We supply robotics teaching sets to colleges and training centres, and our courses need a small arm that students can program at their own desk.
We ask for the design of a six-axis desktop servo arm: five axes that place the hand, and a gripper as the sixth.

1. Volume is 2,000 a year. It is a middle-priced product, and cost counts in every choice.
2. It grips objects 300 mm from the base's turning axis, over at least 150° in front of it.
3. It holds 200 g at full stretch for a few seconds, and makes short lifts of 500 g close in.
4. It grips anything from a card to a block 50 mm wide, without squeezing the block out.
5. It returns to a taught point within 2 mm.
6. It stays put on a smooth desk without clamps or screws, at any working pose.
7. The base, with its own leads plugged in, fits 300 x 200 mm. The upright arm is at most 550 mm high. Mass is at most 1.5 kg.
8. It carries and cools a Raspberry Pi 4B (85 x 56 mm, M2.5 holes on 58 x 49 mm, 40-pin header).
9. It carries our USB camera (28 mm square, M2 holes on 24 mm) where it sees the fingertips.
10. It runs from our 12 V, 8 A adapter (96 W).
11. One button cuts the power to all axes, and only a deliberate reset restores it.
12. Students can see how every axis is driven, and can change any drive with hand tools. Use is indoors and dry.

The maker should be a general light-engineering firm with machining, sheet work, printing and assembly, and outside suppliers for mouldings, castings, finishing, electronics and catalogue parts.

# The design

**What the shoulder can lift**

The hard requirement is 200 g at full stretch, so I start at the shoulder. I want one servo type for all five placing axes, so that students keep one spare. A double-ended bus servo of about 50 g stalls at 1.47 N m. I take 0.7 N m as its lasting rating.

With two links of 82.85 mm and a hand whose gripping point lies 175 mm beyond the wrist, the grip is 341 mm from the shoulder. The payload asks 0.2 x 9.81 x 0.341 = 0.67 N m. I estimate 455 g of arm with its centre 170 mm out, which asks 0.76 N m. Together that is 1.43 N m, just under stall. Another 10 mm in the upper arm would add about 0.06 N m and stall the servo, so the links stay this short.

The other axes are easier. Stretched and loaded, the elbow needs about 0.9 N m and the wrist 0.5. The base lifts nothing: an inertia of about 0.04 kg m² brought to 200°/s in a quarter of a second takes 0.6 N m. The roll axis sees less than 0.1 N m.

I consider putting the elbow and wrist servos at the base and driving them by rods. That takes 50 g away from 83 mm and 50 g from 166 mm, only 0.12 N m, and costs rods, pivots and their play. Only a second shoulder servo would give real margin, and the check below finds one too weak.

**Servos as the joints**

Each pitch servo is the body of its link. It turns between two cheeks, with the splined horn on one side and a free idler disc on the other, 38 mm over the faces. On the horn alone, the 6.4 N outboard of the shoulder would tip the output with a 19 mm lever, or 0.12 N m. Two cheeks remove that. The idler slides back 0.8 mm on its stub, so the link enters the fork freely. The centre screws' heads then locate the cheeks in 5.8 mm holes, and the M2 screws draw the idler out to its cheek.

The brackets are 2 mm 5052 sheet, laser-cut, bent and anodised. Moulded links would need a tool for each shape, which 2,000 arms a year repay slowly. The process asks for inside bend radii of 2 mm and relief cuts where bends meet.

Strength is easy in the fork and less so in the holder's end face, where the next bracket is screwed on. About 1.2 N m arrives there. Bending freely over the 8.5 mm from its bend to the nearer screws, a face 25 mm wide turns 1190 x 8.5 / (70,000 x 16.7) = 0.009 rad, or 2.6 mm at the grip. About half of that comes and goes with the payload, and the three holders together would break the 2 mm target. So the clinch nuts bear on the end of the servo, which props the face. The prop works while the load pushes the face inward, as on the stretched arm; leaning back it does not.

**The turntable**

The stretched arm tips the base joint with the same 1.43 N m. On a 20 mm horn that is a couple of 72 N into a small servo. Sliding pads on a 60 mm circle would carry it, but with a friction of 0.2 they take about 0.28 N m to turn, and they stick. I use a 50 x 65 x 7 mm ball bearing: 25 N across its ball circle, against a rating of 6.1 kN.

A turned 6061 hub fits over the horn's rim with 0.04 mm play and carries the inner ring. The outer ring has 0.5 mm of room inside its four spacers, so it settles on the servo's axis before two sheet rings clamp it. Spacers and hub seat are 6.8 mm long against the bearing's 7, so the screws clamp the races.

**Staying on the desk**

With the loaded arm out sideways, the weight beyond the feet's edge tips the base with about 1.0 N m, and some 0.75 kg of base and turret resists with 0.75 x 9.81 x 0.064 = 0.47. Ballast would need almost 0.9 kg more and break the mass limit. Six 40 mm suction cups do it instead: the three far ones, 108 mm from the tipping edge, must hold about 5 N between them.

The electronics stand behind the turret, where their weight helps against forward tipping. Putting them under it would raise the shoulder and bury the connectors. The expansion board, computer and cooling board stack on brass posts, with a 40 mm fan over the computer.

**Gripper and camera**

Simple jaws swinging about the crank axes, 66 mm behind the grip, would tilt about 22° each on a 50 mm block and push it out. So each finger rides on a crank and a pair of guide links as a parallelogram and stays parallel. Two toothed 30 mm cranks, 25 mm apart, move the fingers together. They open 60 mm, and the drive goes 1.5° past shut to press on a card.

At a rated 0.3 N m each finger presses with 0.3 / (2 x 0.03) = 5 N. Holding 500 g then needs a friction of 0.5, hence moulded TPE caps. The pivots are 4 mm shoulder screws in reamed holes, with PTFE washers, and one of brass, between the turning faces and a wave washer to take up the end play.

The hand hangs on the roll servo's horn alone, which puts about 0.23 N m on its output bearings with 200 g. With 500 g on a level hand it is about 0.5 N m. An outer bearing would add weight where it costs most, but whether the output lasts without one is still to be asked of the servo's maker and tested.

The camera stands above the wrist and looks along the hand. The gripping point lies 24° below the lens axis. With the palm rolled over, the gripper servo blocks that view.

**Power and leads**

The 12 V input feeds 7.4 V for the servos and 5 V for the computer. At rest a servo draws its stall current times the square of its torque share, so the stretched, loaded arm takes about 4.8 A. The chained bus plugs carry 2 A for good. A breaker averages the current over 10 s and trips at 2 A, which allows that hold for about 5 s from rest, and less just after a lift. The stop button and the breaker clear the same latch, and only the reset button restores power. There are no brakes, so the arm then sinks against its gearing, perhaps onto a student's hand. Stretched and loaded, it rests there with 1.43 / 0.341 = 4 N at the grip; between the links, 30 mm from the shoulder's axis, it pinches with 1.43 / 0.03 = 48 N, about what the powered servo can. That hazard stays open: may the arm sink in class, or must shoulder and elbow get brakes?

The arm can lean back over its whole base, so a stop button there could end up under it. Stop and reset sit instead in a small bought box, drilled for a mushroom button and a flush one, on a 1 m lead. Box and lead weigh about 100 g; they are packed with each arm and, like the adapter, not drawn. The fingertips reach 358 mm from the turning axis, and the set-up sheet has the box lie 500 mm from it. A closed loop through the stop button keeps the latch from clearing, so pulling out the lead stops the arm too. Its socket, on the edge of the expansion board, has four ways, and no servo lead fits it.

Three-core leads run from servo to servo, woven through the forks' slots. The camera's lead has a loose bight under the board, which pays out as the arm moves.

**Assembly and service**

The base plate gets its lower pillars and feet first, then the base servo on its disc, the upper pillars, the hub with its bearing, and the yoke. The boards are stacked next. Each link is built aside: its fork, or the roll servo's holder, is screwed on before the servo hides the screws, then the finished link slides into the cheeks before it. Camera, gripper and leads follow. A pitch servo comes out with a screwdriver; the base servo means dismantling the turret.

**Check against the brief**

- Volume: only the finger caps need a mould, but that 2,000 a year can be assembled isn't shown; the hours are to be worked out. Price: not costed, which must be done before release.
- Reach: met, 341 mm, or about 328 mm on a 50 mm block. Base turn: met, 180°.
- 200 g stretched: missed with one shoulder servo. The 1.43 N m takes the load at the caps' inner end and leaves out the leads. A load in mid-cap, 9 mm further out, and some 20 g of leads bring it to about 1.47 N m, which is stall. A second servo must share it, at about 0.74 N m each if the two potentiometers agree, which is to be tested; that adds some 50 g. Still to be worked out is where its case can sit beside the yoke, and how it takes hold of the upper arm there, clear of the leads. The model doesn't have it, and its hold ends after 5 s at most.
- 500 g close in: met on torque for short lifts. At 100 mm out, hand down, the shoulder needs about 0.8 N m, and in the pose drawn, 124 mm out with the hand level, the elbow about 1.2, both over their rating and under stall. The caps' friction is to be tested.
- Gripper opening: met, 60 mm. Grip on a card: to be tested.
- Return within 2 mm: missed with the arm stretched out backward under a changing load, otherwise to be tested. Gear play and the servos' potentiometers decide it. The brackets have no dowels, so each arm's zeros are trimmed. Stretched out backward, where nothing props the end faces, 200 g put on or taken off moves the grip about 2.3 mm by the sum above: they need stiffening, by thicker sheet or ribs at their bends.
- Holding to the desk: to be tested, over time and on real desk tops.
- Base: met, 255 x about 180 mm with the camera lead on one side and, on the other, 31 mm allowed beyond the board for the stop lead's plug and bend; the adapter's lead has the 45 mm left in length. Height: met, 479 mm. Mass: met as drawn, 1.26 kg; about 1.31 with the second shoulder servo, and 1.41 of the 1.5 with the stop box as well, which rests on estimates and is to be weighed.
- Computer mounting: met, on M2.5 posts at 58 x 49 mm, its 40-pin header plugged in. Its cooling: to be tested.
- Camera mounting: met, by M2 screws on 24 mm. View: to be tested with the chosen lens, palm upright only. Will that do for the courses, or must the camera turn with the hand, at some cost in weight and a longer lead?
- Supply: to be tested. Three stalled pitch servos and the computer take 7.2 A of the 8. With the second shoulder servo stalled too, the servo rail's 10 A limit keeps this to about 7.5 A, if that limit and the converters' losses are as estimated.
- Stop and reset: provided for in the circuit and in the stop box, which lies outside the arm's reach; to be tested on the first board, by the button and by pulling the lead. Without brakes, every stop lets the arm sink, which the buyer has yet to judge.
- Visible drives: met, there are no covers. Changing drives with hand tools: met, slowest at the base. Use indoors and dry: met, the sheet is anodised and the open boards need no seal there.

The shoulder, the holders' end faces and the costing hold up the release of the model that follows, and so do the buyer's answers on the camera and the brakes.

design.py (build123d, millimetres) builds the pieces and their assembly, and ends with product, the parts list, where each made piece names the folder of its shop programs. Its other words: bodies: what moves as one, the first standing still; joins: how the copies of a body hold; joints: a tree, each at 0 in the pose drawn; loops: pins that close a linkage; couples: gears, screws, belts and cables; cables: drawn only; order: each copy with the way it comes from, and how far; show: about six seconds of the product at work; yearly: how many are made in a year; spec: the ratings, loads, sizes and flows of such a product; drives: what moves each axis; tools: tool points with their payload. Part 1 of 3:

FILE: design.py
"""Desktop bus-servo arm: five axes and a gripper on a sheet-aluminium frame, with its computer stack and wrist camera."""

import math
from functools import cache

from build123d import *


# ---- Pose: each link's angle above +x
UPPER_ANGLE, FORE_ANGLE, WRIST_ANGLE = 144.5, 78.5, 0
LINK = 82.85
SHOULDER_H = 107.5  # above the plate's underside

# ---- Sheet and screws
SHEET = 2
BEND_R = 2  # one thickness, the least that 5052 bears
BEND = BEND_R + SHEET
RELIEF = 1
M2, M25, M3, M4 = 2, 2.5, 3, 4
M2_CLEAR, M25_CLEAR, M3_CLEAR, M4_CLEAR = 2.4, 2.8, 3.4, 4.5
M2_CLOSE, M3_CLOSE = 2.2, 3.2
PITCH = {M2: 0.4, M25: 0.45, M3: 0.5, M4: 0.7}
PAN_HEAD = {M2: (4, 1.6), M25: (5, 2.1), M3: (5.6, 2.4)}  # ISO 7045
SUNK_HEAD = 4.5  # ISO 10642 M2
POST_AF = {M2: 3.2, M25: 4.5, M3: 5}
POST_STUD, POST_DEPTH = 6, 7
CLINCH_HOLE, CLINCH_SHANK, CLINCH_BODY = 4.2, 0.9, (6.3, 1.5)  # M3 self-clinching nut
SPRING_WASHER = (7, 3.2, 0.5)  # DIN 137
JOINT_HOLES = (14, 10)  # four M3 wherever two brackets meet
SPARE_HOLE = 3  # the same pattern, unused, in the holder's back and nose
STAR_W, STAR_R = 3, 2.5
STAR_LONG, STAR_SHORT, STAR_WEB = 26, 12, 13
STAR_NUTS = 9  # shorter between the clinch nuts

# ---- Base
CUP_D, CUP_H, CUP_NECK, CUP_WALL = 40, 13, 17, 1.5
CUP_X, CUP_Y = (34.5, -34.5, -173), 44
CUP_STUD, CUP_STUD_HEAD = 10, (9, 2)
CUP_NUT_D, CUP_NUT_H, CUP_NUT_NECK, CUP_NUT_FLUTES = 14.5, 8.5, (8.5, 4), 18
PLATE_L, PLATE_W, PLATE_T, PLATE_X = 255, 118, 3, -69
PLATE_CLIP, PLATE_R, PLATE_POST_HOLE = 16, 8, 3.1
PLATE_WINDOW, PLATE_WINDOW_X = (56, 21), -18
LEAD_SLOT_R, LEAD_SLOT_W, LEAD_SLOT_ARC = 23.5, 5, 50
PLATE_TOP = CUP_H + PLATE_T

# ---- Turret
TURRET_D, RING_BORE, TURNTABLE_D = 79, 58, 54
PILLAR_CIRCLE, PILLAR = 71, 32
BEARING_BORE, BEARING_D, BEARING_W = 50, 65, 7  # ISO 15, size 61810
BEARING_BALL, BEARING_BALLS = 3.75, 28
BEARING_FLOAT = 0.5  # the outer ring finds the servo's axis between its spacers before it is clamped
RING_SPACER_D = PILLAR_CIRCLE - BEARING_D - 2 * BEARING_FLOAT
RACE_SEAT_L = BEARING_W - 0.2  # spacers and hub are short, so that the screws clamp the bearing's rings
HUB_CIRCLE = 45
HUB_POCKET, HUB_BOSS, HUB_TAP, HUB_CHAMFER = 40, (24, 1.5), 5.5, 0.4
HUB_PILOT_PLAY = 0.04  # round the horn's rim
HUB_H = HUB_BOSS[1] + SHEET + RACE_SEAT_L
DISC_Z = PLATE_TOP + PILLAR
RING_Z = DISC_Z + SHEET + PILLAR
BEARING_Z = RING_Z + SHEET
TOP_RING_Z = BEARING_Z + BEARING_W
YOKE_Z = TOP_RING_Z + SHEET
YOKE_H = CUP_H + SHOULDER_H - YOKE_Z

# ---- Bus servo: output along z, the long end toward +x
SERVO_L, SERVO_W, SERVO_T, SERVO_X = 44.4, 22, 26, 11
SERVO_HOLES, SERVO_TAP = (40, 18), 6  # depth
SERVO_SEAMS = (-7, 5)
COVER_W, COVER_H, COVER_END = 13.4, 1.5, 27
BACK_COVER_X, BACK_COVER_TIP, BACK_COVER_H = (17.5, 32.5), 9, 2.5
STUB_D, STUB_COLLAR, STUB_TAP = 5, (12, 1), 7
SOCKET_X, SOCKET_PITCH = 14, 8
END_SOCKET, END_SOCKET_Z = (1, 6, 2.5), -11
END_SOCKET_X = SERVO_X - (SERVO_L - END_SOCKET[0]) / 2
SPLINE_D, SPLINE_ROOT, SPLINE_TEETH, SPLINE_L = 5.9, 5.4, 25, 3  # 25T servo spline, a push fit in its horn
OUTPUT_SHOULDER, RUN = (9, 2), 0.1  # keeps the output in its case

# ---- Horns, forks and holders
HORN_D, HORN_T, HORN_CIRCLE, HORN_CHAMFER = 20, 2.5, 14, 0.5
HORN_HUB_D, HORN_H, SPLINE_LEAD_IN = 9, 4, 6.2
HORN_FACE = 19  # from the servo's middle
FORK_PLAY = 0.8  # the idler slides back so far on its stub as the link enters its fork; its screws then draw it to the cheek
STUB_END = HORN_FACE - FORK_PLAY
IDLER_H, IDLER_BORE, IDLER_RECESS = STUB_END - SERVO_T / 2 - STUB_COLLAR[1], 5.1, FORK_PLAY + 0.2
HORN_ACCESS = 6.5
CHEEK_PILOT = PAN_HEAD[M3][0] + 0.2  # the centre screw's head locates the cheek on the axis
FORK_W, CHEEK_W = 2 * (HORN_FACE + SHEET), 21
FORK_SLOT, FORK_SLOT_W, FORK_SLOT_PITCH = (8, 36), 5, 8.6
HOLDER_PLAY = 0.3  # between servo and side flanges, which the case screws draw in
HOLDER_NOSE, HOLDER_W, HOLDER_BACK = 13.8, SERVO_T + HOLDER_PLAY + 2 * SHEET, 17.5
HOLDER_SIDE_H, HOLDER_EAR_R = 9, 3.2  # the side flanges end clear of the servo's plugs
HOLDER_END_W, HOLDER_END_H, CORNER_R = 25, 27.5, 3
HOLDER_SLIT, HOLDER_TAB = 1.5, 0.5  # the side bends are relieved, so that the end faces bend over their whole width
# The clinch nuts bear on the servo's end, which props the end face against the weight of the next link
HOLDER_END = SERVO_X + SERVO_L / 2 + CLINCH_BODY[1] + SHEET
HOLDER_L, HOLDER_X = HOLDER_END + HOLDER_NOSE, (HOLDER_END - HOLDER_NOSE) / 2
FORK_H = LINK - HOLDER_END

# ---- Wrist and camera
ROLL_L, ROLL_RISE = 39.5, 2
ROLL_X = HOLDER_END + ROLL_L / 2
ROLL_SERVO_X = HOLDER_END + ROLL_L - SHEET - SERVO_T / 2
ROLL_FRONT_H, ROLL_WINDOW, ROLL_WINDOW_CLIP = 49.5, (19, 38.5), 4.5
ROLL_WINDOW_START = BEND + 2 * SHEET  # clear of the bend
ROLL_SIDE_L, ROLL_SIDE_TOP, ROLL_SIDE_H, ROLL_SIDE_NECK = 34, 5.2, 19, 23
ROLL_STAR = (22, 10)
CAMERA_FOOT_HOLES = (24, 10)
BRACKET_W, BRACKET_H, BRACKET_R, BRACKET_BACK = 31, 49, 5, 22
BRACKET_WINDOW = (14, 12)
CAMERA_H, CAMERA_HOLES, CAMERA_BOARD, CAMERA_T, CAMERA_POST = 32.5, 24, 28, 1.2, 10
LENS_BASE, LENS_HOLDER, LENS_NECK, LENS_HEAD = (16, 3), (14, 12), (12, 14.5), (14.5, 20.5)  # diameter, and height of its end
LENS_GLASS, LENS_RIBS = (8, 1), 20
CAMERA_SOCKET, CAMERA_SOCKET_AT = (10, 4, 6), 11.5

# ---- Hand: x along the roll axis, from the wrist axis
MOUNT_X = ROLL_SERVO_X + HORN_FACE
MOUNT_W, MOUNT_FOOT, MOUNT_TOP, MOUNT_CLIP = 22, 16, 11.5, 4.5
MOUNT_SCREW_X, MOUNT_SCREW_PITCH, MOUNT_SPACER = MOUNT_X + 11, 12, (7, 7)
GRIP_X = MOUNT_SCREW_X + 18
CRANK_Z, CRANK_L, CRANK_Y, EYE_R = 3.5, 30, 12.5, 3.5
# Each pivot is a shoulder screw in reamed holes. Its nut is tightened on the shoulder, and a wave washer takes up the end play
PIVOT_HOLE, PIVOT_PLAY = 4, 0.03
PIVOT_HEAD, PIVOT_THREAD, PIVOT_SHOULDER, KNUCKLE_SHOULDER = (6, 2.4), 6, 12, 10
THRUST = 0.5  # PTFE, between the faces that turn on each other
WAVE, WAVE_H, WAVE_FREE = (7, 4.2, 0.1), 0.5, 0.8
MODULE, TEETH, BACKLASH, PRESSURE_ANGLE = 1.25, 20, 0.12, 20  # tooth form
FIRST_GAP, GAPS = 54, 10
GUIDE_X, GUIDE_Y, GUIDE_WAIST = 17.5, 4.5, 5.5
FINGER_T, FINGER_W, FINGER_L = 6, 7, 33
FINGER_HOLE, FINGER_HOLE_X = 2.5, 27.5
SERRATION_X, SERRATION_PITCH, SERRATIONS, SERRATION_DEPTH = 13, 2, 9, 0.5
CAP_X, CAP_L, CAP_WALL, CAP_TIP_R = 18.5, 17.5, 1, 3.8
CAP_GRIP = 0.5  # the cap is stretched on, over the serrations
CAP_POCKET = (FINGER_T - CAP_GRIP, FINGER_W - CAP_GRIP, FINGER_L - CAP_X)
FINGER_Z = CRANK_Z - THRUST - FINGER_T
PALM_BAR, PALM_RIM, PALM_HOLE = 20, 4, 14.5
PALM_TAIL, PALM_TAIL_W, PALM_WAIST, PALM_NOSE_RIM = 24, 19, 33, 5
# Bushes pressed into the palm guide its three pivots over the finger's thickness; the widest carries the idler crank
BUSH_HOLE, BUSH_PRESS, BUSH_CHAMFER = 6, 0.03, 0.2
BUSH_BORE = PIVOT_HOLE + BUSH_PRESS  # reamed over size, as the bore closes when the bush is pressed in
PIVOT_SPACER_D, CRANK_SEAT_D = 7.5, 14
WASHER, THRUST_WASHER, SEAT_WASHER, CRANK_WASHER = (7, 3.2, 0.5), (7, 4.1, THRUST), (CRANK_SEAT_D, 4.1, THRUST), (8, 4.1, 1)
GRIP_OPEN, GRIP_SQUEEZE = 90, 1.5  # sent past shut, the servo stalls here, with the play taken up and the caps pressing on thin work

# ---- Gripper servo, standard 40 x 20 size: the ears' underside on z = 0
EARED_L, EARED_W, EARED_X, EARED_UP, EARED_DOWN = 40.4, 20, 10.1, 9.5, 26.5
EARS_L, EARS_T, EAR_HOLES = 54.5, 2.5, (49.5, 10)
EARED_SEAMS, EARED_COLLAR, EARED_CORNER = (-22, -3), 13, (4, 1.2)
EARED_POST, EARED_LEAD_Z = 10, -23.5
EARED_Z = FINGER_Z - EARED_POST - EARS_T
EARED_FACE = CRANK_Z - EARED_Z

# ---- Electronics; the stack's origin is the middle of the computer's holes
BOARD_T, PIN, PIN_PITCH, PIN_HOLE = 1.6, 0.64, 2.54, 1
STACK_X, STACK_Y, STACK_HOLES = -129, -1, (49, 58)  # Raspberry Pi hole pattern
BOARD_POST, PI_POST, HAT_POST = 12, 30, 14
BOARD_Z = PLATE_TOP + BOARD_POST
PI_Z = BOARD_Z + BOARD_T + PI_POST
HAT_Z = PI_Z + BOARD_T + HAT_POST
BOARD_SIZE, BOARD_MID, BOARD_R, BOARD_FRONT_HOLE = (128, 96), (13, -3), 1.5, 61
BUS_SOCKETS = [(72.5, 40 - 9 * k) for k in range(6)]
RIBBON_HEADER_AT, CARD_SOCKET_AT, PAD_SOCKET_AT = (5, 0), (-6, -37.5), (-44, -17)
INLET_AT, SWITCH_AT = (-45, 15), (-43, 35)
STOP_SOCKET, STOP_SOCKET_AT, STOP_PITCH = (16.6, 9.2, 7.3), (40, 45), 3.81  # its mouth on the board's edge
CARD_SOCKET, PAD_SOCKET, INLET, SWITCH = (57, 8, 10), (10, 40, 19), (13.5, 8, 10), (7, 13, 6.5)
INLET_BLADES, PAD_BAY_PITCH, PAD_PIN_PITCH = (-3, 3.5), 12.6, 3.8
INLET_BLADE = (4.2, 1.6, 8)
CARD_CONTACTS, CARD_PITCH = 40, 1.27  # micro:bit edge connector
INLET_HOLE, SWITCH_HOLE, SWITCH_PINS, SWITCH_TRAVEL = 2.6, 1.6, (-4.7, 0, 4.7), 4
PI_SIZE, PI_MID, PI_R = (56, 85), (0, -10), 3
PI_PORT_FACE, PI_USB_X, PI_NET_X = -55, (-19, -1), 17.75
PI_USB, PI_NET, USB_LEVELS = (14.5, 17.5, 15.6), (16, 21.3, 13.5), (3.7, 12)
USB_SHELL, USB_DEPTH, USB_TONGUE, USB_ROOT = (12, 4.5), 9, (11, 1.8), 4.5  # USB type A
USB_GRIP, USB_RELIEF, USB_OUT = (16, 8, 20), 9, 2
HEADER_X, HEADER_BAR, HEADER_PIN = STACK_HOLES[0] / 2, (5, 50.8, 2.5), 6
CARD = (11, 15, 0.8)  # microSD
HAT_SIZE, HAT_NOTCH = (56, 65), (17, 4.5)  # Raspberry Pi HAT outline, with its way for the display lead
FAN_S, FAN_T, FAN_HOLES, FAN_BORE, FAN_HUB, FAN_BLADES, FAN_AT = 40, 10, 32, 37.4, 24, 7, (0.5, 8)
FAN_SCREW_HOLE, FAN_POCKET, FAN_WALL = 3.5, 5, 0.9
FAN_OPENING, FAN_PADS_X, FAN_PADS_PITCH = 33, -25, 2.5
DISPLAY, DISPLAY_GLASS, DISPLAY_AT, DISPLAY_PINS_X, DISPLAY_H = (38, 12, 1.2), (30, 11.4, 1.4), (0, -20), 17, 11
IDC = (6, 55, 10.5)
KEY_PINS = (27, 32)  # left off the ribbon's headers and blanked in its plugs, which so fit neither reversed nor a row off
RIBBON_W, RIBBON_T, RIBBON_R, RIBBON_OUT, RIBBON_SLOT = 50.8, 0.9, 18, 8, 8.5
PH_SOCKET, PH_FLOOR, PH_PITCH = (4.5, 7.9, 6), 1.5, 2  # JST B3B-PH
PH_PLUG, PH_RIM = (3.4, 6.6, 6.5), (4.5, 7.8, 2)  # JST PHR-3, 8 high when mated
PLUG_GRIP = 0.04
WIRE_D, USB_CABLE_D = 1.3, 3.5

UP = (Align.CENTER, Align.CENTER, Align.MIN)
DOWN = (Align.CENTER, Align.CENTER, Align.MAX)
STANDING = (Align.CENTER, Align.MIN)
FLIP = Rot(180, 0, 0)


# ======== Patterns and shared features

def polar(radius, angle):
    return radius * math.cos(math.radians(angle)), radius * math.sin(math.radians(angle))


def circle_of_four(diameter, start=0):
    return [polar(diameter / 2, start + 90 * k) for k in range(4)]


def corners(along, across, x=0, y=0):
    return [(x + i * along / 2, y + j * across / 2) for i in (-1, 1) for j in (-1, 1)]


def pin_grid(columns, rows, x=0, y=0):
    return [(x + (i - (columns - 1) / 2) * PIN_PITCH, y + (j - (rows - 1) / 2) * PIN_PITCH) for j in range(rows) for i in range(columns)]


def keyed_pins():
    """The 40-pin header without its key pins; pins 1 and 2 lie at +y."""
    return [(x, -y) for number, (x, y) in enumerate(pin_grid(2, 20), 1) if number not in KEY_PINS]


PILLARS = circle_of_four(PILLAR_CIRCLE, 45)
HUB_SCREWS = circle_of_four(HUB_CIRCLE, 45)
HORN_HOLES = circle_of_four(HORN_CIRCLE)
WEB_HOLES = corners(*JOINT_HOLES[::-1])
CASE_HOLES = corners(*SERVO_HOLES, SERVO_X)
CUPS = [(x, y) for x in CUP_X for y in (-CUP_Y, CUP_Y)]
PI_HOLES = corners(*STACK_HOLES)
FRONT_HOLES = [(BOARD_FRONT_HOLE, y * STACK_HOLES[1] / 2) for y in (-1, 1)]
BOARD_HOLES = PI_HOLES + FRONT_HOLES
EAR_POSTS = corners(*EAR_HOLES[::-1], 0, EARED_X - CRANK_Y)
MOUNT_SCREWS = [(MOUNT_SCREW_X - GRIP_X, y * MOUNT_SCREW_PITCH / 2) for y in (-1, 1)]
FAN_SCREWS = corners(FAN_HOLES, FAN_HOLES, *FAN_AT)
DISPLAY_PINS = (DISPLAY_AT[0] + DISPLAY_PINS_X, DISPLAY_AT[1])


@cache
def star(along, across):
    """The crossed slots in each bracket face."""
    with BuildSketch() as cut:
        SlotOverall(along, STAR_W)
        SlotOverall(across, STAR_W, rotation=90)
        fillet(cut.vertices().sort_by_distance((0, 0, 0))[:4], min(STAR_R, (min(along, across) - 2 * STAR_W) / 2 - 0.2))
    return cut.sketch


@cache
def lead_slots():
    with BuildSketch() as slots:
        for middle in (90, 270):
            with BuildLine(mode=Mode.PRIVATE):
                arc = CenterArc((0, 0), LEAD_SLOT_R, middle - LEAD_SLOT_ARC / 2, LEAD_SLOT_ARC)
            SlotArc(arc, LEAD_SLOT_W)
    return slots.sketch


def spline_points():
    return [polar((SPLINE_D if k % 2 == 0 else SPLINE_ROOT) / 2, 180 * k / SPLINE_TEETH) for k in range(2 * SPLINE_TEETH)]


def flange_plane(azimuth, outside):
    """A flange's outer face: x along the bend, y up from the web's underside."""
    return Plane((*polar(outside, azimuth), 0), x_dir=(*polar(1, azimuth + 90), 0), z_dir=(*polar(1, azimuth), 0))


def flange(face, azimuth, outside, width):
    """A face bent up square from a web that lies on z = 0, with its bend of that width."""
    plane = flange_plane(azimuth, outside)
    with BuildPart() as bent:
        with BuildSketch(Plane(plane.origin, x_dir=plane.z_dir, z_dir=-plane.x_dir)):
            with Locations((-BEND, BEND)):
                Circle(BEND)
                Circle(BEND_R, mode=Mode.SUBTRACT)
                Rectangle(BEND, BEND, align=(Align.MIN, Align.MAX), mode=Mode.INTERSECT)
        extrude(amount=width / 2, both=True)
        extrude(plane * face, SHEET, dir=-plane.z_dir)
    return bent.part


# ======== Base and turret

@cache
def base_plate_face():
    with BuildSketch() as face:
        with Locations((PLATE_X, 0)):
            Rectangle(PLATE_L, PLATE_W)
        chamfer(face.vertices(), PLATE_CLIP)
        fillet(face.vertices(), PLATE_R)
        with Locations((PLATE_WINDOW_X, 0)):
            RectangleRounded(*PLATE_WINDOW, RELIEF, mode=Mode.SUBTRACT)
        add(lead_slots(), mode=Mode.SUBTRACT)
        with Locations(*CUPS):
            Circle(M4_CLEAR / 2, mode=Mode.SUBTRACT)
        with Locations(*PILLARS):
            Circle(M3_CLEAR / 2, mode=Mode.SUBTRACT)
        with Locations(*[(STACK_X + x, STACK_Y + y) for x, y in BOARD_HOLES]):
            Circle(PLATE_POST_HOLE / 2, mode=Mode.SUBTRACT)
    return face.sketch


def make_base_plate():
    with BuildPart() as plate:
        extrude(base_plate_face(), PLATE_T)
    return plate.part


def back_cover_outline(start, play=0):
    wide, tip, end = COVER_W / 2 + play, BACK_COVER_TIP / 2 + play, BACK_COVER_X[1] + play
    half = [(start, wide), (COVER_END - 1, wide), (COVER_END - 1 + wide - tip, tip), (end, tip)]
    return [(x, -y) for x, y in half] + half[::-1]


@cache
def servo_disc_face():
    """Drawn with the servo's long end toward +x."""
    room = 0.6
    with BuildSketch() as window:  # for the servo's stub, plugs and back cover
        Polygon(*back_cover_outline(-COVER_W / 2, room), align=None)
        with Locations((SOCKET_X, 0)):
            Rectangle(PH_RIM[0] + 4 * room, SOCKET_PITCH + PH_RIM[1] + 4 * room)
        fillet(window.vertices(), RELIEF - 0.2)
    with BuildSketch() as face:
        Circle(TURRET_D / 2)
        add(window.sketch, mode=Mode.SUBTRACT)
        add(lead_slots(), mode=Mode.SUBTRACT)
        with Locations(*PILLARS):
            Circle(M3_CLEAR / 2, mode=Mode.SUBTRACT)
        with Locations(*CASE_HOLES):
            Circle(M2_CLEAR / 2, mode=Mode.SUBTRACT)
    return face.sketch


def make_servo_disc():
    with BuildPart() as disc:
        extrude(servo_disc_face(), SHEET)
    return disc.part


@cache
def bearing_ring_face():
    with BuildSketch() as face:
        Circle(TURRET_D / 2)
        Circle(RING_BORE / 2, mode=Mode.SUBTRACT)
        with Locations(*PILLARS):
            Circle(M3_CLEAR / 2, mode=Mode.SUBTRACT)
    return face.sketch


def make_bearing_ring():
    with BuildPart() as ring:
        extrude(bearing_ring_face(), SHEET)
    return ring.part


@cache
def turntable_disc_face():
    with BuildSketch() as face:
        Circle(TURNTABLE_D / 2)
        Circle(HORN_ACCESS / 2, mode=Mode.SUBTRACT)
        with Locations(*HUB_SCREWS):
            Circle(M2_CLEAR / 2, mode=Mode.SUBTRACT)
        with Locations(*WEB_HOLES):
            Circle(M3_CLEAR / 2, mode=Mode.SUBTRACT)
    return face.sketch


def make_turntable_disc():
    with BuildPart() as disc:
        extrude(turntable_disc_face(), SHEET)
    return disc.part


def make_turntable_hub():
    """Keeps the base servo's horn and the bearing on one axis. Drawn upside down, the horn's pilot opening on z = 0"""
    boss, pilot = HUB_BOSS
    with BuildPart() as hub:
        Cylinder(boss / 2, pilot, align=DOWN)
        with Locations((0, 0, -pilot)):
            Cylinder(TURNTABLE_D / 2, SHEET, align=DOWN)
            Cylinder(BEARING_BORE / 2, SHEET + RACE_SEAT_L, align=DOWN)  # k5 seat of the 61810's inner ring
        CounterBoreHole(HORN_ACCESS / 2, (HORN_D + HUB_PILOT_PLAY) / 2, pilot)
        circles = hub.edges().filter_by(GeomType.CIRCLE)
        chamfer([*circles.group_by(SortBy.RADIUS)[-1], circles.group_by(Axis.Z)[0].sort_by(SortBy.RADIUS)[-1],
                 circles.group_by(Axis.Z)[-1].sort_by(SortBy.RADIUS)[0]], HUB_CHAMFER)
        with Locations(*HORN_HOLES):
            Hole(M2_CLOSE / 2)
        with Locations(Pos(0, 0, -HUB_H) * FLIP):
            Hole(HUB_POCKET / 2, RACE_SEAT_L)
            with Locations(*HUB_SCREWS):
                CounterBoreHole((M2 - PITCH[M2]) / 2, M2 / 2, HUB_TAP)
    return hub.part


# ======== Yoke, forks and holders

@cache
def fork_web():
    with BuildSketch() as web:
        Rectangle(CHEEK_W, FORK_W - 2 * BEND)
        add(star(STAR_SHORT, STAR_WEB), mode=Mode.SUBTRACT)
        with Locations(*WEB_HOLES):
            Circle(M3_CLEAR / 2, mode=Mode.SUBTRACT)
    return web.sketch


@cache
def cheek(height, slotted):
    with BuildSketch() as face:
        with Locations((0, BEND)):
            Rectangle(CHEEK_W, height - BEND, align=STANDING)
        with Locations((0, height)):
            Circle(CHEEK_W / 2)
            Circle(CHEEK_PILOT / 2, mode=Mode.SUBTRACT)
            with Locations(*HORN_HOLES):
                Circle(M2_CLOSE / 2, mode=Mode.SUBTRACT)
        if slotted:
            with Locations((0, sum(FORK_SLOT) / 2)), GridLocations(FORK_SLOT_PITCH, 0, 2, 1):
                SlotOverall(FORK_SLOT[1] - FORK_SLOT[0], FORK_SLOT_W, rotation=90, mode=Mode.SUBTRACT)
    return face.sketch


def yoke_flanges():
    return [(cheek(YOKE_H, False), side, FORK_W / 2, CHEEK_W) for side in (90, 270)]


def make_yoke():
    with BuildPart() as yoke:
        extrude(fork_web(), SHEET)
        for side in yoke_flanges():
            add(flange(*side))
    return yoke.part


def fork_flanges():
    return [(cheek(FORK_H, True), side, FORK_W / 2, CHEEK_W) for side in (90, 270)]


def make_fork():
    with BuildPart() as fork:
        extrude(fork_web(), SHEET)
        for side in fork_flanges():
            add(flange(*side))
    return fork.part


@cache
def holder_web():
    along = HOLDER_L - 2 * BEND
    with BuildSketch() as web:
        Rectangle(along, HOLDER_END_W)
        with GridLocations(0, HOLDER_W, 1, 2):
            RectangleRounded(along - 2 * HOLDER_TAB, 2 * BEND, RELIEF, mode=Mode.SUBTRACT)
        add(star(STAR_LONG, STAR_SHORT), mode=Mode.SUBTRACT)
        with Locations(*corners(*JOINT_HOLES)):
            Circle(SPARE_HOLE / 2, mode=Mode.SUBTRACT)
    return web.sketch


@cache
def holder_side(shift):
    """shift: from the flange's middle to the middle of the servo's holes."""
    length, screws = HOLDER_L - 2 * RELIEF, HOLDER_BACK - SERVO_HOLES[1] / 2
    with BuildSketch() as face:
        with Locations((0, BEND)):
            Rectangle(length, HOLDER_SIDE_H - BEND, align=STANDING)
        fillet(face.vertices(), RELIEF)
        with Locations((shift, screws)), GridLocations(SERVO_HOLES[0], 0, 2, 1):
            Circle(HOLDER_EAR_R)
            Circle(M2_CLEAR / 2, mode=Mode.SUBTRACT)
    return face.sketch


@cache
def end_face(width, hole, star_width=STAR_WEB):
    """The face where two brackets meet, its star and holes centred on the link's centre line."""
    with BuildSketch() as face:
        with Locations((0, BEND)):
            Rectangle(width, HOLDER_END_H - BEND, align=STANDING)
        fillet(face.vertices().group_by(Axis.Y)[-1], CORNER_R)
        with Locations((0, HOLDER_BACK)):
            add(star(star_width, STAR_SHORT), mode=Mode.SUBTRACT)
            with Locations(*corners(*JOINT_HOLES)):
                Circle(hole / 2, mode=Mode.SUBTRACT)
    return face.sketch


def holder_flanges():
    side_bend, shift = HOLDER_L - 2 * (BEND + HOLDER_TAB + HOLDER_SLIT), HOLDER_X - SERVO_X
    return [(holder_side(shift), 90, HOLDER_W / 2, side_bend), (holder_side(-shift), 270, HOLDER_W / 2, side_bend),
            (end_face(HOLDER_END_W, CLINCH_HOLE, STAR_NUTS), 0, HOLDER_L / 2, HOLDER_END_W),
            (end_face(HOLDER_END_W, SPARE_HOLE), 180, HOLDER_L / 2, HOLDER_END_W)]


def make_servo_holder():
    with BuildPart() as holder:
        extrude(holder_web(), SHEET)
        for side in holder_flanges():
            add(flange(*side))
    return holder.part


@cache
def roll_web():
    with BuildSketch() as web:
        Rectangle(ROLL_L - 2 * BEND, HOLDER_W)
        with GridLocations(0, HOLDER_W, 1, 2):
            RectangleRounded(ROLL_SIDE_NECK + 2 * SHEET, 2 * BEND, RELIEF - 0.1, mode=Mode.SUBTRACT)
        with Locations(*corners(*CAMERA_FOOT_HOLES)):
            Circle(CLINCH_HOLE / 2, mode=Mode.SUBTRACT)
    return web.sketch


@cache
def roll_side():
    with BuildSketch() as face:
        with Locations((0, ROLL_SIDE_TOP)):
            RectangleRounded(ROLL_SIDE_L, ROLL_SIDE_H - ROLL_SIDE_TOP, BEND, align=STANDING)
        with Locations((0, BEND)):
            Rectangle(ROLL_SIDE_NECK, SHEET, align=STANDING)
        with Locations((0, (ROLL_SIDE_TOP + ROLL_SIDE_H) / 2)):
            add(star(*ROLL_STAR), mode=Mode.SUBTRACT)
    return face.sketch


@cache
def roll_front():
    middle = HOLDER_BACK - ROLL_RISE + SERVO_X
    with BuildSketch() as window:
        Rectangle(*ROLL_WINDOW)
        chamfer(window.vertices(), ROLL_WINDOW_CLIP)
        fillet(window.vertices(), RELIEF)
    with BuildSketch() as face:
        with Locations((0, BEND)):
            Rectangle(HOLDER_W, ROLL_FRONT_H - BEND, align=STANDING)
        fillet(face.vertices().group_by(Axis.Y)[-1], SHEET)
        with Locations((0, ROLL_WINDOW_START + ROLL_WINDOW[1] / 2)):
            add(window.sketch, mode=Mode.SUBTRACT)
        with Locations(*corners(*SERVO_HOLES[::-1], 0, middle)):
            Circle(M2_CLEAR / 2, mode=Mode.SUBTRACT)
    return face.sketch


def roll_flanges():
    return [(end_face(HOLDER_W, M3_CLEAR), 180, ROLL_L / 2, HOLDER_W), (roll_front(), 0, ROLL_L / 2, HOLDER_W),
            *[(roll_side(), side, HOLDER_W / 2, ROLL_SIDE_NECK) for side in (90, 270)]]


def make_roll_holder():
    with BuildPart() as holder:
        extrude(roll_web(), SHEET)
        for side in roll_flanges():
            add(flange(*side))
    return holder.part


@cache
def bracket_foot():
    with BuildSketch() as foot:
        with Locations((BEND - BRACKET_BACK, 0)):
            Rectangle(BRACKET_BACK - BEND + ROLL_L / 2, BRACKET_W, align=(Align.MIN, Align.CENTER))
        fillet(foot.vertices().group_by(Axis.X)[-1], BRACKET_R)
        with Locations(*corners(*CAMERA_FOOT_HOLES)):
            Circle(M3_CLEAR / 2, mode=Mode.SUBTRACT)
    return foot.sketch


def bracket_flanges():
    with BuildSketch() as face:
        with Locations((0, BEND)):
            Rectangle(BRACKET_W, BRACKET_H - BEND, align=STANDING)
        fillet(face.vertices().group_by(Axis.Y)[-1], BRACKET_R)
        with Locations((0, CAMERA_H)):
            RectangleRounded(*BRACKET_WINDOW, CORNER_R, mode=Mode.SUBTRACT)
            with Locations(*corners(CAMERA_HOLES, CAMERA_HOLES)):
                Circle(M2_CLEAR / 2, mode=Mode.SUBTRACT)
    return [(face.sketch, 180, BRACKET_BACK, BRACKET_W)]


def make_camera_bracket():
    with BuildPart() as bracket:
        extrude(bracket_foot(), SHEET)
        add(flange(*bracket_flanges()[0]))
    return bracket.part


# ======== Gripper

MOUNT_DROP = MOUNT_SPACER[1] + SHEET - FINGER_Z


@cache
def mount_foot():
    with BuildSketch() as foot:
        with Locations((BEND, 0)):
            Rectangle(MOUNT_FOOT - BEND, MOUNT_W, align=(Align.MIN, Align.CENTER))
        fillet(foot.vertices().group_by(Axis.X)[-1], CORNER_R)
        with Locations((MOUNT_SCREW_X - MOUNT_X, 0)), GridLocations(0, MOUNT_SCREW_PITCH, 1, 2):
            Circle(CLINCH_HOLE / 2, mode=Mode.SUBTRACT)
    return foot.sketch


def mount_flanges():
    with BuildSketch() as face:
        with Locations((0, BEND)):
            Rectangle(MOUNT_W, MOUNT_DROP + MOUNT_TOP - BEND, align=STANDING)
        chamfer(face.vertices().group_by(Axis.Y)[-1], MOUNT_CLIP)
        fillet(face.vertices().filter_by_position(Axis.Y, MOUNT_DROP, 2 * MOUNT_W), CORNER_R)
        with Locations((0, MOUNT_DROP)):
            Circle(CHEEK_PILOT / 2, mode=Mode.SUBTRACT)
            with Locations(*circle_of_four(HORN_CIRCLE, 45)):
                Circle(M2_CLOSE / 2, mode=Mode.SUBTRACT)
    return [(face.sketch, 180, 0, MOUNT_W)]


def make_hand_mount():
    with BuildPart() as mount:
        extrude(mount_foot(), SHEET)
        add(flange(*mount_flanges()[0]))
    return mount.part


@cache
def palm_face():
    half = [(-PALM_TAIL, PALM_TAIL_W / 2), (-PALM_BAR / 2, PALM_WAIST / 2), (PALM_BAR / 2, PALM_WAIST / 2), (GUIDE_X + PALM_NOSE_RIM, GUIDE_Y + PALM_RIM)]
    with BuildSketch() as face:
        with Locations((0, EARED_X - CRANK_Y)):
            Rectangle(PALM_BAR, EAR_HOLES[0] + 2 * PALM_RIM)
        Polygon(*[(x, -y) for x, y in half], *half[::-1], align=None)
        fillet(face.vertices(), CORNER_R)
        with Locations((0, -CRANK_Y)):
            Circle(PALM_HOLE / 2, mode=Mode.SUBTRACT)
        with Locations(*EAR_POSTS, *MOUNT_SCREWS):
            Circle(M3_CLEAR / 2, mode=Mode.SUBTRACT)
        with Locations((0, CRANK_Y), (GUIDE_X, GUIDE_Y), (GUIDE_X, -GUIDE_Y)):
            Circle(BUSH_HOLE / 2, mode=Mode.SUBTRACT)
    return face.sketch


def make_palm():
    with BuildPart() as palm:
        extrude(palm_face(), SHEET)
    return palm.part


def palm_bush(diameter):
    """Its upper face on z = 0."""
    with BuildPart() as bush:
        Cylinder(diameter / 2, FINGER_T - SHEET, align=DOWN)
        Cylinder((BUSH_HOLE + BUSH_PRESS) / 2, FINGER_T, align=DOWN)
        chamfer([e for e in bush.edges().filter_by(GeomType.CIRCLE) if 2 * e.radius > diameter - 0.1 or e.arc_center.Z < 0.1 - FINGER_T], BUSH_CHAMFER)
        with Locations(Location(), Pos(0, 0, -FINGER_T) * FLIP):
            CounterSinkHole(BUSH_BORE / 2, BUSH_BORE / 2 + BUSH_CHAMFER, counter_sink_angle=90)
    return bush.part


def make_pivot_spacer():
    return palm_bush(PIVOT_SPACER_D)


def make_crank_seat():
    return palm_bush(CRANK_SEAT_D)


PITCH_R = MODULE * TEETH / 2
TIP_R, ROOT_R = PITCH_R + MODULE, PITCH_R - 1.25 * MODULE
BASE_R = PITCH_R * math.cos(math.radians(PRESSURE_ANGLE))
TOOTH_STEP = 360 / TEETH


def flank_point(radius, side):
    """On the involute flank of the gap that is centred on +x."""
    involute = lambda r: math.tan(math.acos(BASE_R / r)) - math.acos(BASE_R / r)
    half = math.pi / (2 * TEETH) + BACKLASH / (2 * PITCH_R) + involute(radius) - involute(PITCH_R)
    return polar(radius, side * math.degrees(half))


def gap_angles(side):
    """The drive crank (side 1) has a gap on the line of centres, the idler crank (side -1) a tooth."""
    first = FIRST_GAP if side > 0 else FIRST_GAP + TOOTH_STEP / 2
    return [side * (first + k * TOOTH_STEP) for k in range(GAPS)]


@cache
def crank_blank(side):
    first, *_, last = gap_angles(side)
    with BuildSketch() as face:
        Circle(PITCH_R)
        with Locations((CRANK_L / 2, 0)):
            SlotCenterToCenter(CRANK_L, 2 * EYE_R)
        fillet([v for v in face.vertices() if 0 < v.X < PITCH_R and abs(v.Y) > 1], BEND)
        with BuildLine():
            Polyline(polar(TIP_R, last), (0, 0), polar(TIP_R, first))
            ThreePointArc(polar(TIP_R, first), polar(TIP_R, (first + last) / 2), polar(TIP_R, last))
        make_face()
        with Locations((CRANK_L, 0)):
            Circle(PIVOT_HOLE / 2, mode=Mode.SUBTRACT)
        Circle((HORN_ACCESS if side > 0 else PIVOT_HOLE) / 2, mode=Mode.SUBTRACT)
        if side > 0:
            with Locations(*HORN_HOLES):
                Circle(M2_CLOSE / 2, mode=Mode.SUBTRACT)
    return face.sketch


FLANK_RADII = (BASE_R, PITCH_R + 0.2, TIP_R + 0.2)


@cache
def tooth_gap():
    with BuildSketch() as gap:
        with BuildLine():
            for side in (-1, 1):
                ThreePointArc(*[flank_point(r, side) for r in FLANK_RADII])
            ThreePointArc(flank_point(BASE_R, -1), (ROOT_R, 0), flank_point(BASE_R, 1))
            Line(flank_point(FLANK_RADII[-1], -1), flank_point(FLANK_RADII[-1], 1))
        make_face()
    return gap.sketch


def crank(side):
    with BuildPart() as lever:
        extrude(crank_blank(side), SHEET, dir=(0, 0, 1))
        with BuildSketch():
            for angle in gap_angles(side):
                add(tooth_gap(), rotation=angle)
        extrude(amount=SHEET, mode=Mode.SUBTRACT)
        if side > 0:
            with Locations(*[(x, y, SHEET) for x, y in HORN_HOLES]):
                CounterSinkHole(M2_CLOSE / 2, SUNK_HEAD / 2, counter_sink_angle=90)
    return lever.part


def make_drive_crank():
    return crank(1)


def make_idler_crank():
    return crank(-1)


@cache
def guide_link_face():
    eyes = [(0, 0), (CRANK_L, 0)]
    with BuildSketch() as face:
        Rectangle(CRANK_L, GUIDE_WAIST, align=(Align.MIN, Align.CENTER))
        with Locations(*eyes):
            Circle(EYE_R)
        fillet([v for v in face.vertices() if abs(abs(v.Y) - GUIDE_WAIST / 2) < 0.01], CORNER_R)
        with Locations(*eyes):
            Circle(PIVOT_HOLE / 2, mode=Mode.SUBTRACT)
    return face.sketch


def make_guide_link():
    with BuildPart() as link:
        extrude(guide_link_face(), SHEET)
    return link.part


@cache
def finger_face():
    """From the guide link's pivot; the gripping side is -y."""
    heel = (-GUIDE_X, CRANK_Y - GUIDE_Y)
    with BuildSketch() as face:
        Rectangle(FINGER_L, FINGER_W, align=(Align.MIN, Align.CENTER))
        fillet(face.vertices().group_by(Axis.X)[-1], RELIEF * 1.5)
        SlotCenterPoint((heel[0] / 2, heel[1] / 2), heel, 2 * EYE_R)
        with Locations(*[(SERRATION_X + k * SERRATION_PITCH, -FINGER_W / 2) for k in range(SERRATIONS)]):
            Rectangle(SERRATION_DEPTH * math.sqrt(2), SERRATION_DEPTH * math.sqrt(2), rotation=45, mode=Mode.SUBTRACT)
        with Locations((0, 0), heel):
            Circle(PIVOT_HOLE / 2, mode=Mode.SUBTRACT)
        with Locations((FINGER_HOLE_X, 0)):
            Circle(FINGER_HOLE / 2, mode=Mode.SUBTRACT)
    return face.sketch


def make_finger():
    with BuildPart() as finger:
        extrude(finger_face(), FINGER_T)
    return finger.part


def make_finger_cap():
    """Its mouth on z = 0."""
    with BuildPart() as cap:
        Box(FINGER_T + 2 * CAP_WALL, FINGER_W + 2 * CAP_WALL, CAP_L, align=UP)
        fillet(cap.edges().group_by(Axis.Z)[-1], CAP_TIP_R)
        sizes = [(edge, edge.bounding_box().size) for edge in cap.edges()]
        fillet([edge for edge, size in sizes if size.Z > CAP_WALL and max(size.X, size.Y) < CAP_TIP_R + 0.1], CAP_WALL)
        Box(*CAP_POCKET, align=UP, mode=Mode.SUBTRACT)
    return cap.part


# ======== Circuit boards, bare

def make_expansion_board():
    with BuildPart() as board:
        with BuildSketch(), Locations(BOARD_MID):
            RectangleRounded(*BOARD_SIZE, BOARD_R)
        extrude(amount=BOARD_T)
        with Locations(*BOARD_HOLES):
            Hole(M25_CLEAR / 2)
        with Locations(INLET_AT), Locations(*[(x, 0) for x in INLET_BLADES]):
            Hole(INLET_HOLE / 2)
        with Locations(SWITCH_AT), Locations(*[(0, y) for y in SWITCH_PINS]):
            Hole(SWITCH_HOLE / 2)
    return board.part


def make_cooling_board():
    with BuildPart() as board:
        with BuildSketch():
            RectangleRounded(*HAT_SIZE, PI_R)
            with Locations((0, HAT_SIZE[1] / 2)):
                RectangleRounded(HAT_NOTCH[0], 2 * HAT_NOTCH[1], RELIEF, mode=Mode.SUBTRACT)
        extrude(amount=BOARD_T)
        with Locations(*PI_HOLES):
            Hole(M25_CLEAR / 2)
        with Locations(*FAN_SCREWS):
            Hole(M3_CLOSE / 2)
        with Locations(FAN_AT):
            Hole(FAN_OPENING / 2)
        with Locations(*pin_grid(2, 20, HEADER_X)):
            Hole(PIN_HOLE / 2)
    return board.part


# ======== Bought: the servos' horn and idler, the outer face on z = 0

def make_horn():
    with BuildPart() as horn:
        Cylinder(HORN_D / 2, HORN_T, align=DOWN)
        Cylinder(HORN_HUB_D / 2, HORN_H, align=DOWN)
        chamfer([e for e in horn.edges().filter_by(GeomType.CIRCLE) if e.radius > HORN_HUB_D / 2 or e.arc_center.Z < -HORN_T], HORN_CHAMFER)
        with BuildSketch(Plane.XY.offset(-HORN_H)):
            Polygon(*spline_points(), align=None)
        extrude(amount=SPLINE_L, mode=Mode.SUBTRACT)
        with Locations(Pos(0, 0, -HORN_H) * FLIP):
            CounterSinkHole(M3_CLOSE / 2, SPLINE_LEAD_IN / 2, counter_sink_angle=90)
        with Locations(*HORN_HOLES):
            Hole(M2 / 2)
    return horn.part


def make_idler():
    with BuildPart() as idler:
        Cylinder(HORN_D / 2, HORN_T, align=DOWN)
        Cylinder(HORN_HUB_D / 2, IDLER_H, align=DOWN)
        chamfer([e for e in idler.edges().filter_by(GeomType.CIRCLE) if e.radius > HORN_HUB_D / 2 or e.arc_center.Z < -HORN_T], HORN_CHAMFER)
        CounterBoreHole(IDLER_BORE / 2, HORN_ACCESS / 2, IDLER_RECESS)
        with Locations(Pos(0, 0, -IDLER_H) * FLIP):
            CounterSinkHole(IDLER_BORE / 2, IDLER_BORE / 2 + HORN_CHAMFER, counter_sink_angle=90)
        with Locations(*HORN_HOLES):
            Hole(M2 / 2)
    return idler.part


# ======== Bought: servos and bearing

def case_seams(length, width, x, levels):
    with BuildPart() as seams:
        with BuildSketch(*[Plane.XY.offset(z) for z in levels]), Locations((x, 0)):
            Rectangle(length + 1, width + 1)
            RectangleRounded(length - 0.4, width - 0.4, 1.3, mode=Mode.SUBTRACT)
        extrude(amount=0.25)
    return seams.part


def output_seat():
    """The room for a servo's output, under a cover whose top is z = 0."""
    with BuildPart() as seat:
        Cylinder(SPLINE_D / 2 + RUN / 2, 2 * SPLINE_L, align=DOWN)
        with Locations((0, 0, -2 * SPLINE_L)):
            Cylinder(OUTPUT_SHOULDER[0] / 2 + RUN, OUTPUT_SHOULDER[1] + 2 * RUN, align=UP)
    return seat.part


def make_bus_servo_case():
    face = SERVO_T / 2
    with BuildPart() as case:
        with BuildSketch(), Locations((SERVO_X, 0)):
            RectangleRounded(SERVO_L, SERVO_W, 1.5)
        extrude(amount=face, both=True)
        with BuildSketch(Plane.XY.offset(face)):  # gear cover
            Circle(COVER_W / 2)
            Rectangle(COVER_END, COVER_W, align=(Align.MIN, Align.CENTER))
        extrude(amount=COVER_H, taper=30)
        with BuildSketch(Plane.XY.offset(-face)):  # motor cover
            Polygon(*back_cover_outline(BACK_COVER_X[0]), align=None)
        extrude(amount=-BACK_COVER_H)
        chamfer(case.edges().group_by(Axis.Z)[0], 1)
        with Locations((0, 0, -face)):
            Cylinder(STUB_COLLAR[0] / 2, STUB_COLLAR[1], align=DOWN)
            Cylinder(STUB_D / 2, STUB_END - face, align=DOWN)
        with Locations((0, 0, -STUB_END)):
            Cylinder(M3 / 2, STUB_TAP, align=UP, mode=Mode.SUBTRACT)
        with Locations((END_SOCKET_X, 0, END_SOCKET_Z)):
            Box(*END_SOCKET, align=UP, mode=Mode.SUBTRACT)
        with Locations((0, 0, face + COVER_H)):
            add(output_seat(), mode=Mode.SUBTRACT)
        with Locations((SOCKET_X, 0, -face)):
            Box(PH_SOCKET[0], SOCKET_PITCH + PH_SOCKET[1], PH_SOCKET[2], align=UP, mode=Mode.SUBTRACT)
        with Locations(*[(x, y, z * (face - SERVO_TAP / 2)) for x, y in CASE_HOLES for z in (-1, 1)]):
            Cylinder(M2 / 2, SERVO_TAP, mode=Mode.SUBTRACT)
        add(case_seams(SERVO_L, SERVO_W, SERVO_X, SERVO_SEAMS), mode=Mode.SUBTRACT)
    return case.part


OUTPUT_TOP = SPLINE_L - HORN_H
OUTPUT_L = HORN_FACE + OUTPUT_TOP - (SERVO_T / 2 + COVER_H - 2 * SPLINE_L) - RUN

def make_servo_output():
    """z = 0 is the face of the horn that it carries."""
    with BuildPart() as output:
        with BuildSketch(Plane.XY.offset(-HORN_H)):
            Polygon(*spline_points(), align=None)
        extrude(amount=SPLINE_L)
        with Locations((0, 0, -HORN_H)):
            Cylinder(SPLINE_D / 2, OUTPUT_L - SPLINE_L, align=DOWN)
        with Locations((0, 0, OUTPUT_TOP - OUTPUT_L)):
            Cylinder(OUTPUT_SHOULDER[0] / 2, OUTPUT_SHOULDER[1], align=UP)
        with Locations((0, 0, OUTPUT_TOP)):
            Hole(M3 / 2, SERVO_TAP)
    return output.part


def ph_socket(ways):
    with BuildPart() as socket:
        Box(PH_SOCKET[0], PH_SOCKET[1] + (ways - 1) * SOCKET_PITCH, PH_SOCKET[2], align=UP)
        with Locations((0, 0, PH_FLOOR)), GridLocations(0, SOCKET_PITCH, 1, ways):
            Box(PH_PLUG[0], PH_PLUG[1] - PLUG_GRIP, PH_PLUG[2], align=UP, mode=Mode.SUBTRACT)
            with Locations((PH_PLUG[0] / 2, 0, PH_FLOOR)):  # keyway
                Box(PH_SOCKET[0], PH_PITCH * 1.5, PH_SOCKET[2], align=UP, mode=Mode.SUBTRACT)
    return socket.part


def make_servo_socket():
    return ph_socket(2)


def make_bus_socket():
    return ph_socket(1)


def make_lead_plug():
    with BuildPart() as plug:
        Box(*PH_PLUG, align=UP)
        with Locations((0, 0, PH_PLUG[2])):
            Box(*PH_RIM, align=DOWN)
        with Locations((PH_PLUG[0] / 2, 0, PH_FLOOR)):  # key
            Box(1, PH_PITCH * 1.4, PH_PLUG[2] - PH_FLOOR, align=UP)
        with Locations((0, 0, PH_PLUG[2])), GridLocations(0, PH_PITCH, 1, 3):
            Hole(WIRE_D / 2 + 0.05, 2)
    return plug.part


def make_gripper_servo_case():
    collar_top = EARED_FACE - HORN_FACE + SERVO_T / 2 + COVER_H
    with BuildPart() as case:
        with BuildSketch(Plane.XY.offset(-EARED_DOWN)), Locations((EARED_X, 0)):
            RectangleRounded(EARED_L, EARED_W, 1.5)
        extrude(amount=EARED_DOWN + EARED_UP)
        chamfer(case.edges().group_by(Axis.Z)[0], 0.8)
        with Locations(*[(x, y, -EARED_DOWN) for x, y in corners(EARED_L, EARED_W, EARED_X)]):  # recesses of the case screws
            Box(2 * EARED_CORNER[0], 2 * EARED_CORNER[0], EARED_CORNER[1], align=UP, mode=Mode.SUBTRACT)
        add(case_seams(EARED_L, EARED_W, EARED_X, EARED_SEAMS), mode=Mode.SUBTRACT)
        with BuildSketch():
            with Locations((EARED_X, 0)):
                RectangleRounded(EARS_L, EARED_W - 1, 1.5)
            with Locations(*corners(*EAR_HOLES, EARED_X)):
                Circle(M3_CLEAR / 2, mode=Mode.SUBTRACT)
        extrude(amount=EARS_T)
        Cylinder(EARED_COLLAR / 2, collar_top, align=UP)
        with Locations((0, 0, collar_top)):
            add(output_seat(), mode=Mode.SUBTRACT)
        with Locations((EARED_X, 0, EARED_LEAD_Z)):  # a lead boss at each end
            Box(EARED_L + 2, 6.5, 3)
    return case.part


def bearing_race(bore, outside):
    with BuildPart() as race:
        with BuildSketch(Plane.XZ) as section:
            with Locations(((bore + outside) / 4, BEARING_W / 2)):
                Rectangle((outside - bore) / 2, BEARING_W)
            chamfer(section.vertices(), 0.3)
            with Locations((BALL_CIRCLE / 2, BEARING_W / 2)):
                Circle(BEARING_BALL * 0.52, mode=Mode.SUBTRACT)
        revolve(axis=Axis.Z)
    return race.part


BALL_CIRCLE = (BEARING_BORE + BEARING_D) / 2


def make_bearing_outer_ring():
    return bearing_race(BALL_CIRCLE + 0.6 * BEARING_BALL, BEARING_D)


def make_bearing_inner_ring():
    return bearing_race(BEARING_BORE, BALL_CIRCLE - 0.6 * BEARING_BALL)


def make_bearing_balls():
    with BuildPart() as balls:
        with BuildSketch(Plane.XZ), Locations((BALL_CIRCLE / 2, BEARING_W / 2 + 0.2 * BEARING_BALL)):  # cage
            Rectangle(0.35 * BEARING_BALL, 0.8 * BEARING_BALL)
        revolve(axis=Axis.Z)
        with Locations((0, 0, BEARING_W / 2)), PolarLocations(BALL_CIRCLE / 2, BEARING_BALLS):
            Sphere(BEARING_BALL / 2)
    return balls.part


# ======== Bought: fasteners and feet

@cache
def pan_head(head, height):
    with BuildPart() as pan:
        Cylinder(head / 2, height, align=UP)
        fillet(pan.edges().group_by(Axis.Z)[-1], 0.55 * height)
        with Locations((0, 0, height)):  # cross recess
            for turn in (0, 90):
                Box(0.55 * head, 0.14 * head, height, rotation=(0, 0, turn), mode=Mode.SUBTRACT)
    return pan.part


@cache
def make_screw(d, length):
    with BuildPart() as screw:
        add(pan_head(*PAN_HEAD[d]))
        Cylinder(d / 2, length, align=DOWN)
        chamfer(screw.edges().group_by(Axis.Z)[0], 0.6 * PITCH[d])
    return screw.part


@cache
def make_shoulder_screw(shoulder):
    with BuildPart() as screw:
        add(pan_head(*PIVOT_HEAD))
        Cylinder((PIVOT_HOLE - PIVOT_PLAY) / 2, shoulder, align=DOWN)
        chamfer(screw.edges().group_by(Axis.Z)[0], 0.1)
        Cylinder(M3 / 2, shoulder + PIVOT_THREAD, align=DOWN)
        chamfer(screw.edges().group_by(Axis.Z)[0], 0.6 * PITCH[M3])
    return screw.part


@cache
def make_crank_screw():
    with BuildPart() as screw:  # ISO 10642 M2 x 5
        Cone(M2 / 2, SUNK_HEAD / 2, (SUNK_HEAD - M2) / 2, align=DOWN)
        Cylinder(M2 / 2, 5, align=DOWN)
        chamfer(screw.edges().group_by(Axis.Z)[0], 0.6 * PITCH[M2])
        with BuildSketch():
            RegularPolygon(1.3 / 2, 6, major_radius=False)
        extrude(amount=-0.8, mode=Mode.SUBTRACT)
    return screw.part


def wave_edge(diameter):
    rise = (WAVE_H - WAVE[2]) / 2
    return Edge.make_spline([(*polar(diameter / 2, a), rise + rise * math.cos(math.radians(3 * a))) for a in range(0, 360, 10)], periodic=True)


@cache
def make_wave_washer():
    """At its working height."""
    with BuildPart() as washer:
        extrude(Face.make_surface_from_curves(wave_edge(WAVE[1]), wave_edge(WAVE[0])), amount=WAVE[2], dir=(0, 0, 1))
    return washer.part


def post_bores(d, length, stud):
    """Where a post is tapped: from, to."""
    if stud:
        return [(length, length - POST_DEPTH)]
    return [(length, 0)] if length <= 2 * POST_DEPTH else [(0, POST_DEPTH), (length, length - POST_DEPTH)]


@cache
def make_post(d, length, stud=False):
    with BuildPart() as post:
        with BuildSketch():
            RegularPolygon(POST_AF[d] / 2, 6, major_radius=False, rotation=30)
        extrude(amount=length)
        if stud:
            Cylinder(d / 2, POST_STUD, align=DOWN)
            chamfer(post.edges().group_by(Axis.Z)[0], 0.6 * PITCH[d])
        for start, end in post_bores(d, length, stud):
            with Locations((0, 0, (start + end) / 2)):
                Cylinder(d / 2, abs(end - start), mode=Mode.SUBTRACT)
    return post.part


@cache
def make_sleeve(outside, bore, length):
    with BuildPart() as sleeve:
        Cylinder(outside / 2, length, align=UP)
        Hole(bore / 2)
    return sleeve.part


def make_clinch_nut():
    with BuildPart() as nut:
        Cylinder(CLINCH_BODY[0] / 2, CLINCH_BODY[1], align=UP)
        Cylinder(CLINCH_HOLE / 2, CLINCH_SHANK, align=DOWN)
        Cylinder(M3 / 2, 4 * CLINCH_BODY[1], mode=Mode.SUBTRACT)
    return nut.part


def make_lock_nut():
    with BuildPart() as nut:  # ISO 10511 M3
        with BuildSketch():
            RegularPolygon(5.5 / 2, 6, major_radius=False)
        extrude(amount=2.4)
        Cylinder(2.6, 4, align=UP)
        fillet(nut.edges().group_by(Axis.Z)[-1], 0.5)
        Hole(M3 / 2)
    return nut.part


STUD_SEAT = CUP_H - 1.5


def make_suction_cup():
    rim, neck = CUP_D / 2, CUP_NECK / 2
    with BuildPart() as cup:
        with BuildSketch(Plane.XZ):
            with BuildLine():
                Polyline((rim - CUP_WALL, 0), (rim, 0), (rim, 0.6))
                ThreePointArc((rim, 0.6), (0.72 * rim, 0.47 * CUP_H), (neck, CUP_H - 3))
                Polyline((neck, CUP_H - 3), (neck, CUP_H), (0, CUP_H), (0, 0.58 * CUP_H))
                ThreePointArc((0, 0.58 * CUP_H), (rim / 2, 0.43 * CUP_H), (rim - CUP_WALL, 0))
            make_face()
        revolve(axis=Axis.Z)
        add(make_cup_stud(), mode=Mode.SUBTRACT)
    return cup.part


@cache
def make_cup_stud():
    with BuildPart() as stud:
        with Locations((0, 0, STUD_SEAT)):
            Cylinder(CUP_STUD_HEAD[0] / 2, CUP_STUD_HEAD[1], align=DOWN)
            Cylinder(M4 / 2, CUP_H + CUP_STUD - STUD_SEAT, align=UP)
        chamfer(stud.edges().group_by(Axis.Z)[-1], 0.4)
    return stud.part


def make_cup_nut():
    with BuildPart() as nut:
        with BuildSketch(Plane.XY.offset(CUP_NUT_NECK[1])):
            Circle(CUP_NUT_D / 2)
            with PolarLocations(CUP_NUT_D / 2 + 0.4, CUP_NUT_FLUTES):
                Circle(0.7, mode=Mode.SUBTRACT)
        extrude(amount=CUP_NUT_H - CUP_NUT_NECK[1])
        with Locations((0, 0, CUP_NUT_H)):
            Hole(CUP_NUT_D / 2 - 1.7, 1.5)
        Cylinder(CUP_NUT_NECK[0] / 2, CUP_NUT_H - 1, align=UP)
        Hole(M4 / 2)
    return nut.part


# ======== Bought: camera, with its board's back on z = 0

def make_camera_board():
    with BuildPart() as board:
        with BuildSketch():
            RectangleRounded(CAMERA_BOARD, CAMERA_BOARD, 1.5)
        extrude(amount=CAMERA_T)
        with Locations(*corners(CAMERA_HOLES, CAMERA_HOLES)):
            Hole(M2_CLEAR / 2 - 0.1)
        with Locations((3, 0)):  # controller chip
            Box(7, 7, 1, align=DOWN)
    return board.part


def make_camera_lens():
    with BuildPart() as lens:
        Box(LENS_BASE[0], LENS_BASE[0], LENS_BASE[1], align=UP)
        with BuildSketch():
            SlotOverall(LENS_BASE[0] + 7, 4, rotation=90)
        extrude(amount=LENS_BASE[1])
        with BuildSketch(Plane.XY.offset(LENS_BASE[1])):
            Circle(LENS_HOLDER[0] / 2)
            with PolarLocations(LENS_HOLDER[0] / 2, LENS_RIBS):
                Rectangle(0.8, 0.9, mode=Mode.SUBTRACT)
        extrude(amount=LENS_HOLDER[1] - LENS_BASE[1])
        Cylinder(LENS_NECK[0] / 2, LENS_NECK[1], align=UP)  # M12 lens thread
        with Locations((0, 0, LENS_NECK[1])):
            Cylinder(LENS_HEAD[0] / 2, LENS_HEAD[1] - LENS_NECK[1], align=UP)
        chamfer(lens.edges().group_by(Axis.Z)[-1], 0.5)
        with Locations((0, 0, LENS_HEAD[1])):
            Hole(LENS_GLASS[0] / 2, 2 * LENS_GLASS[1])
    return lens.part


def make_camera_glass():
    with BuildPart() as glass:
        Cylinder(LENS_GLASS[0] / 2, LENS_GLASS[1], align=UP)
    return glass.part


@cache
def make_block(length, width, height, radius=0.3):
    """Chips, cans and small sockets of the bought boards."""
    with BuildPart() as block:
        with BuildSketch():
            RectangleRounded(length, width, radius)
        extrude(amount=height)
    return block.part


# ======== Bought: computer, fan, display and connectors

def make_computer_board():
    with BuildPart() as board:
        with BuildSketch(), Locations(PI_MID):
            RectangleRounded(*PI_SIZE, PI_R)
        extrude(amount=BOARD_T)
        with Locations(*PI_HOLES):
            Hole(M25_CLEAR / 2)
    return board.part


PORT = (Align.CENTER, Align.MIN, Align.MIN)
MOUTH = (Align.CENTER, Align.MIN, Align.CENTER)
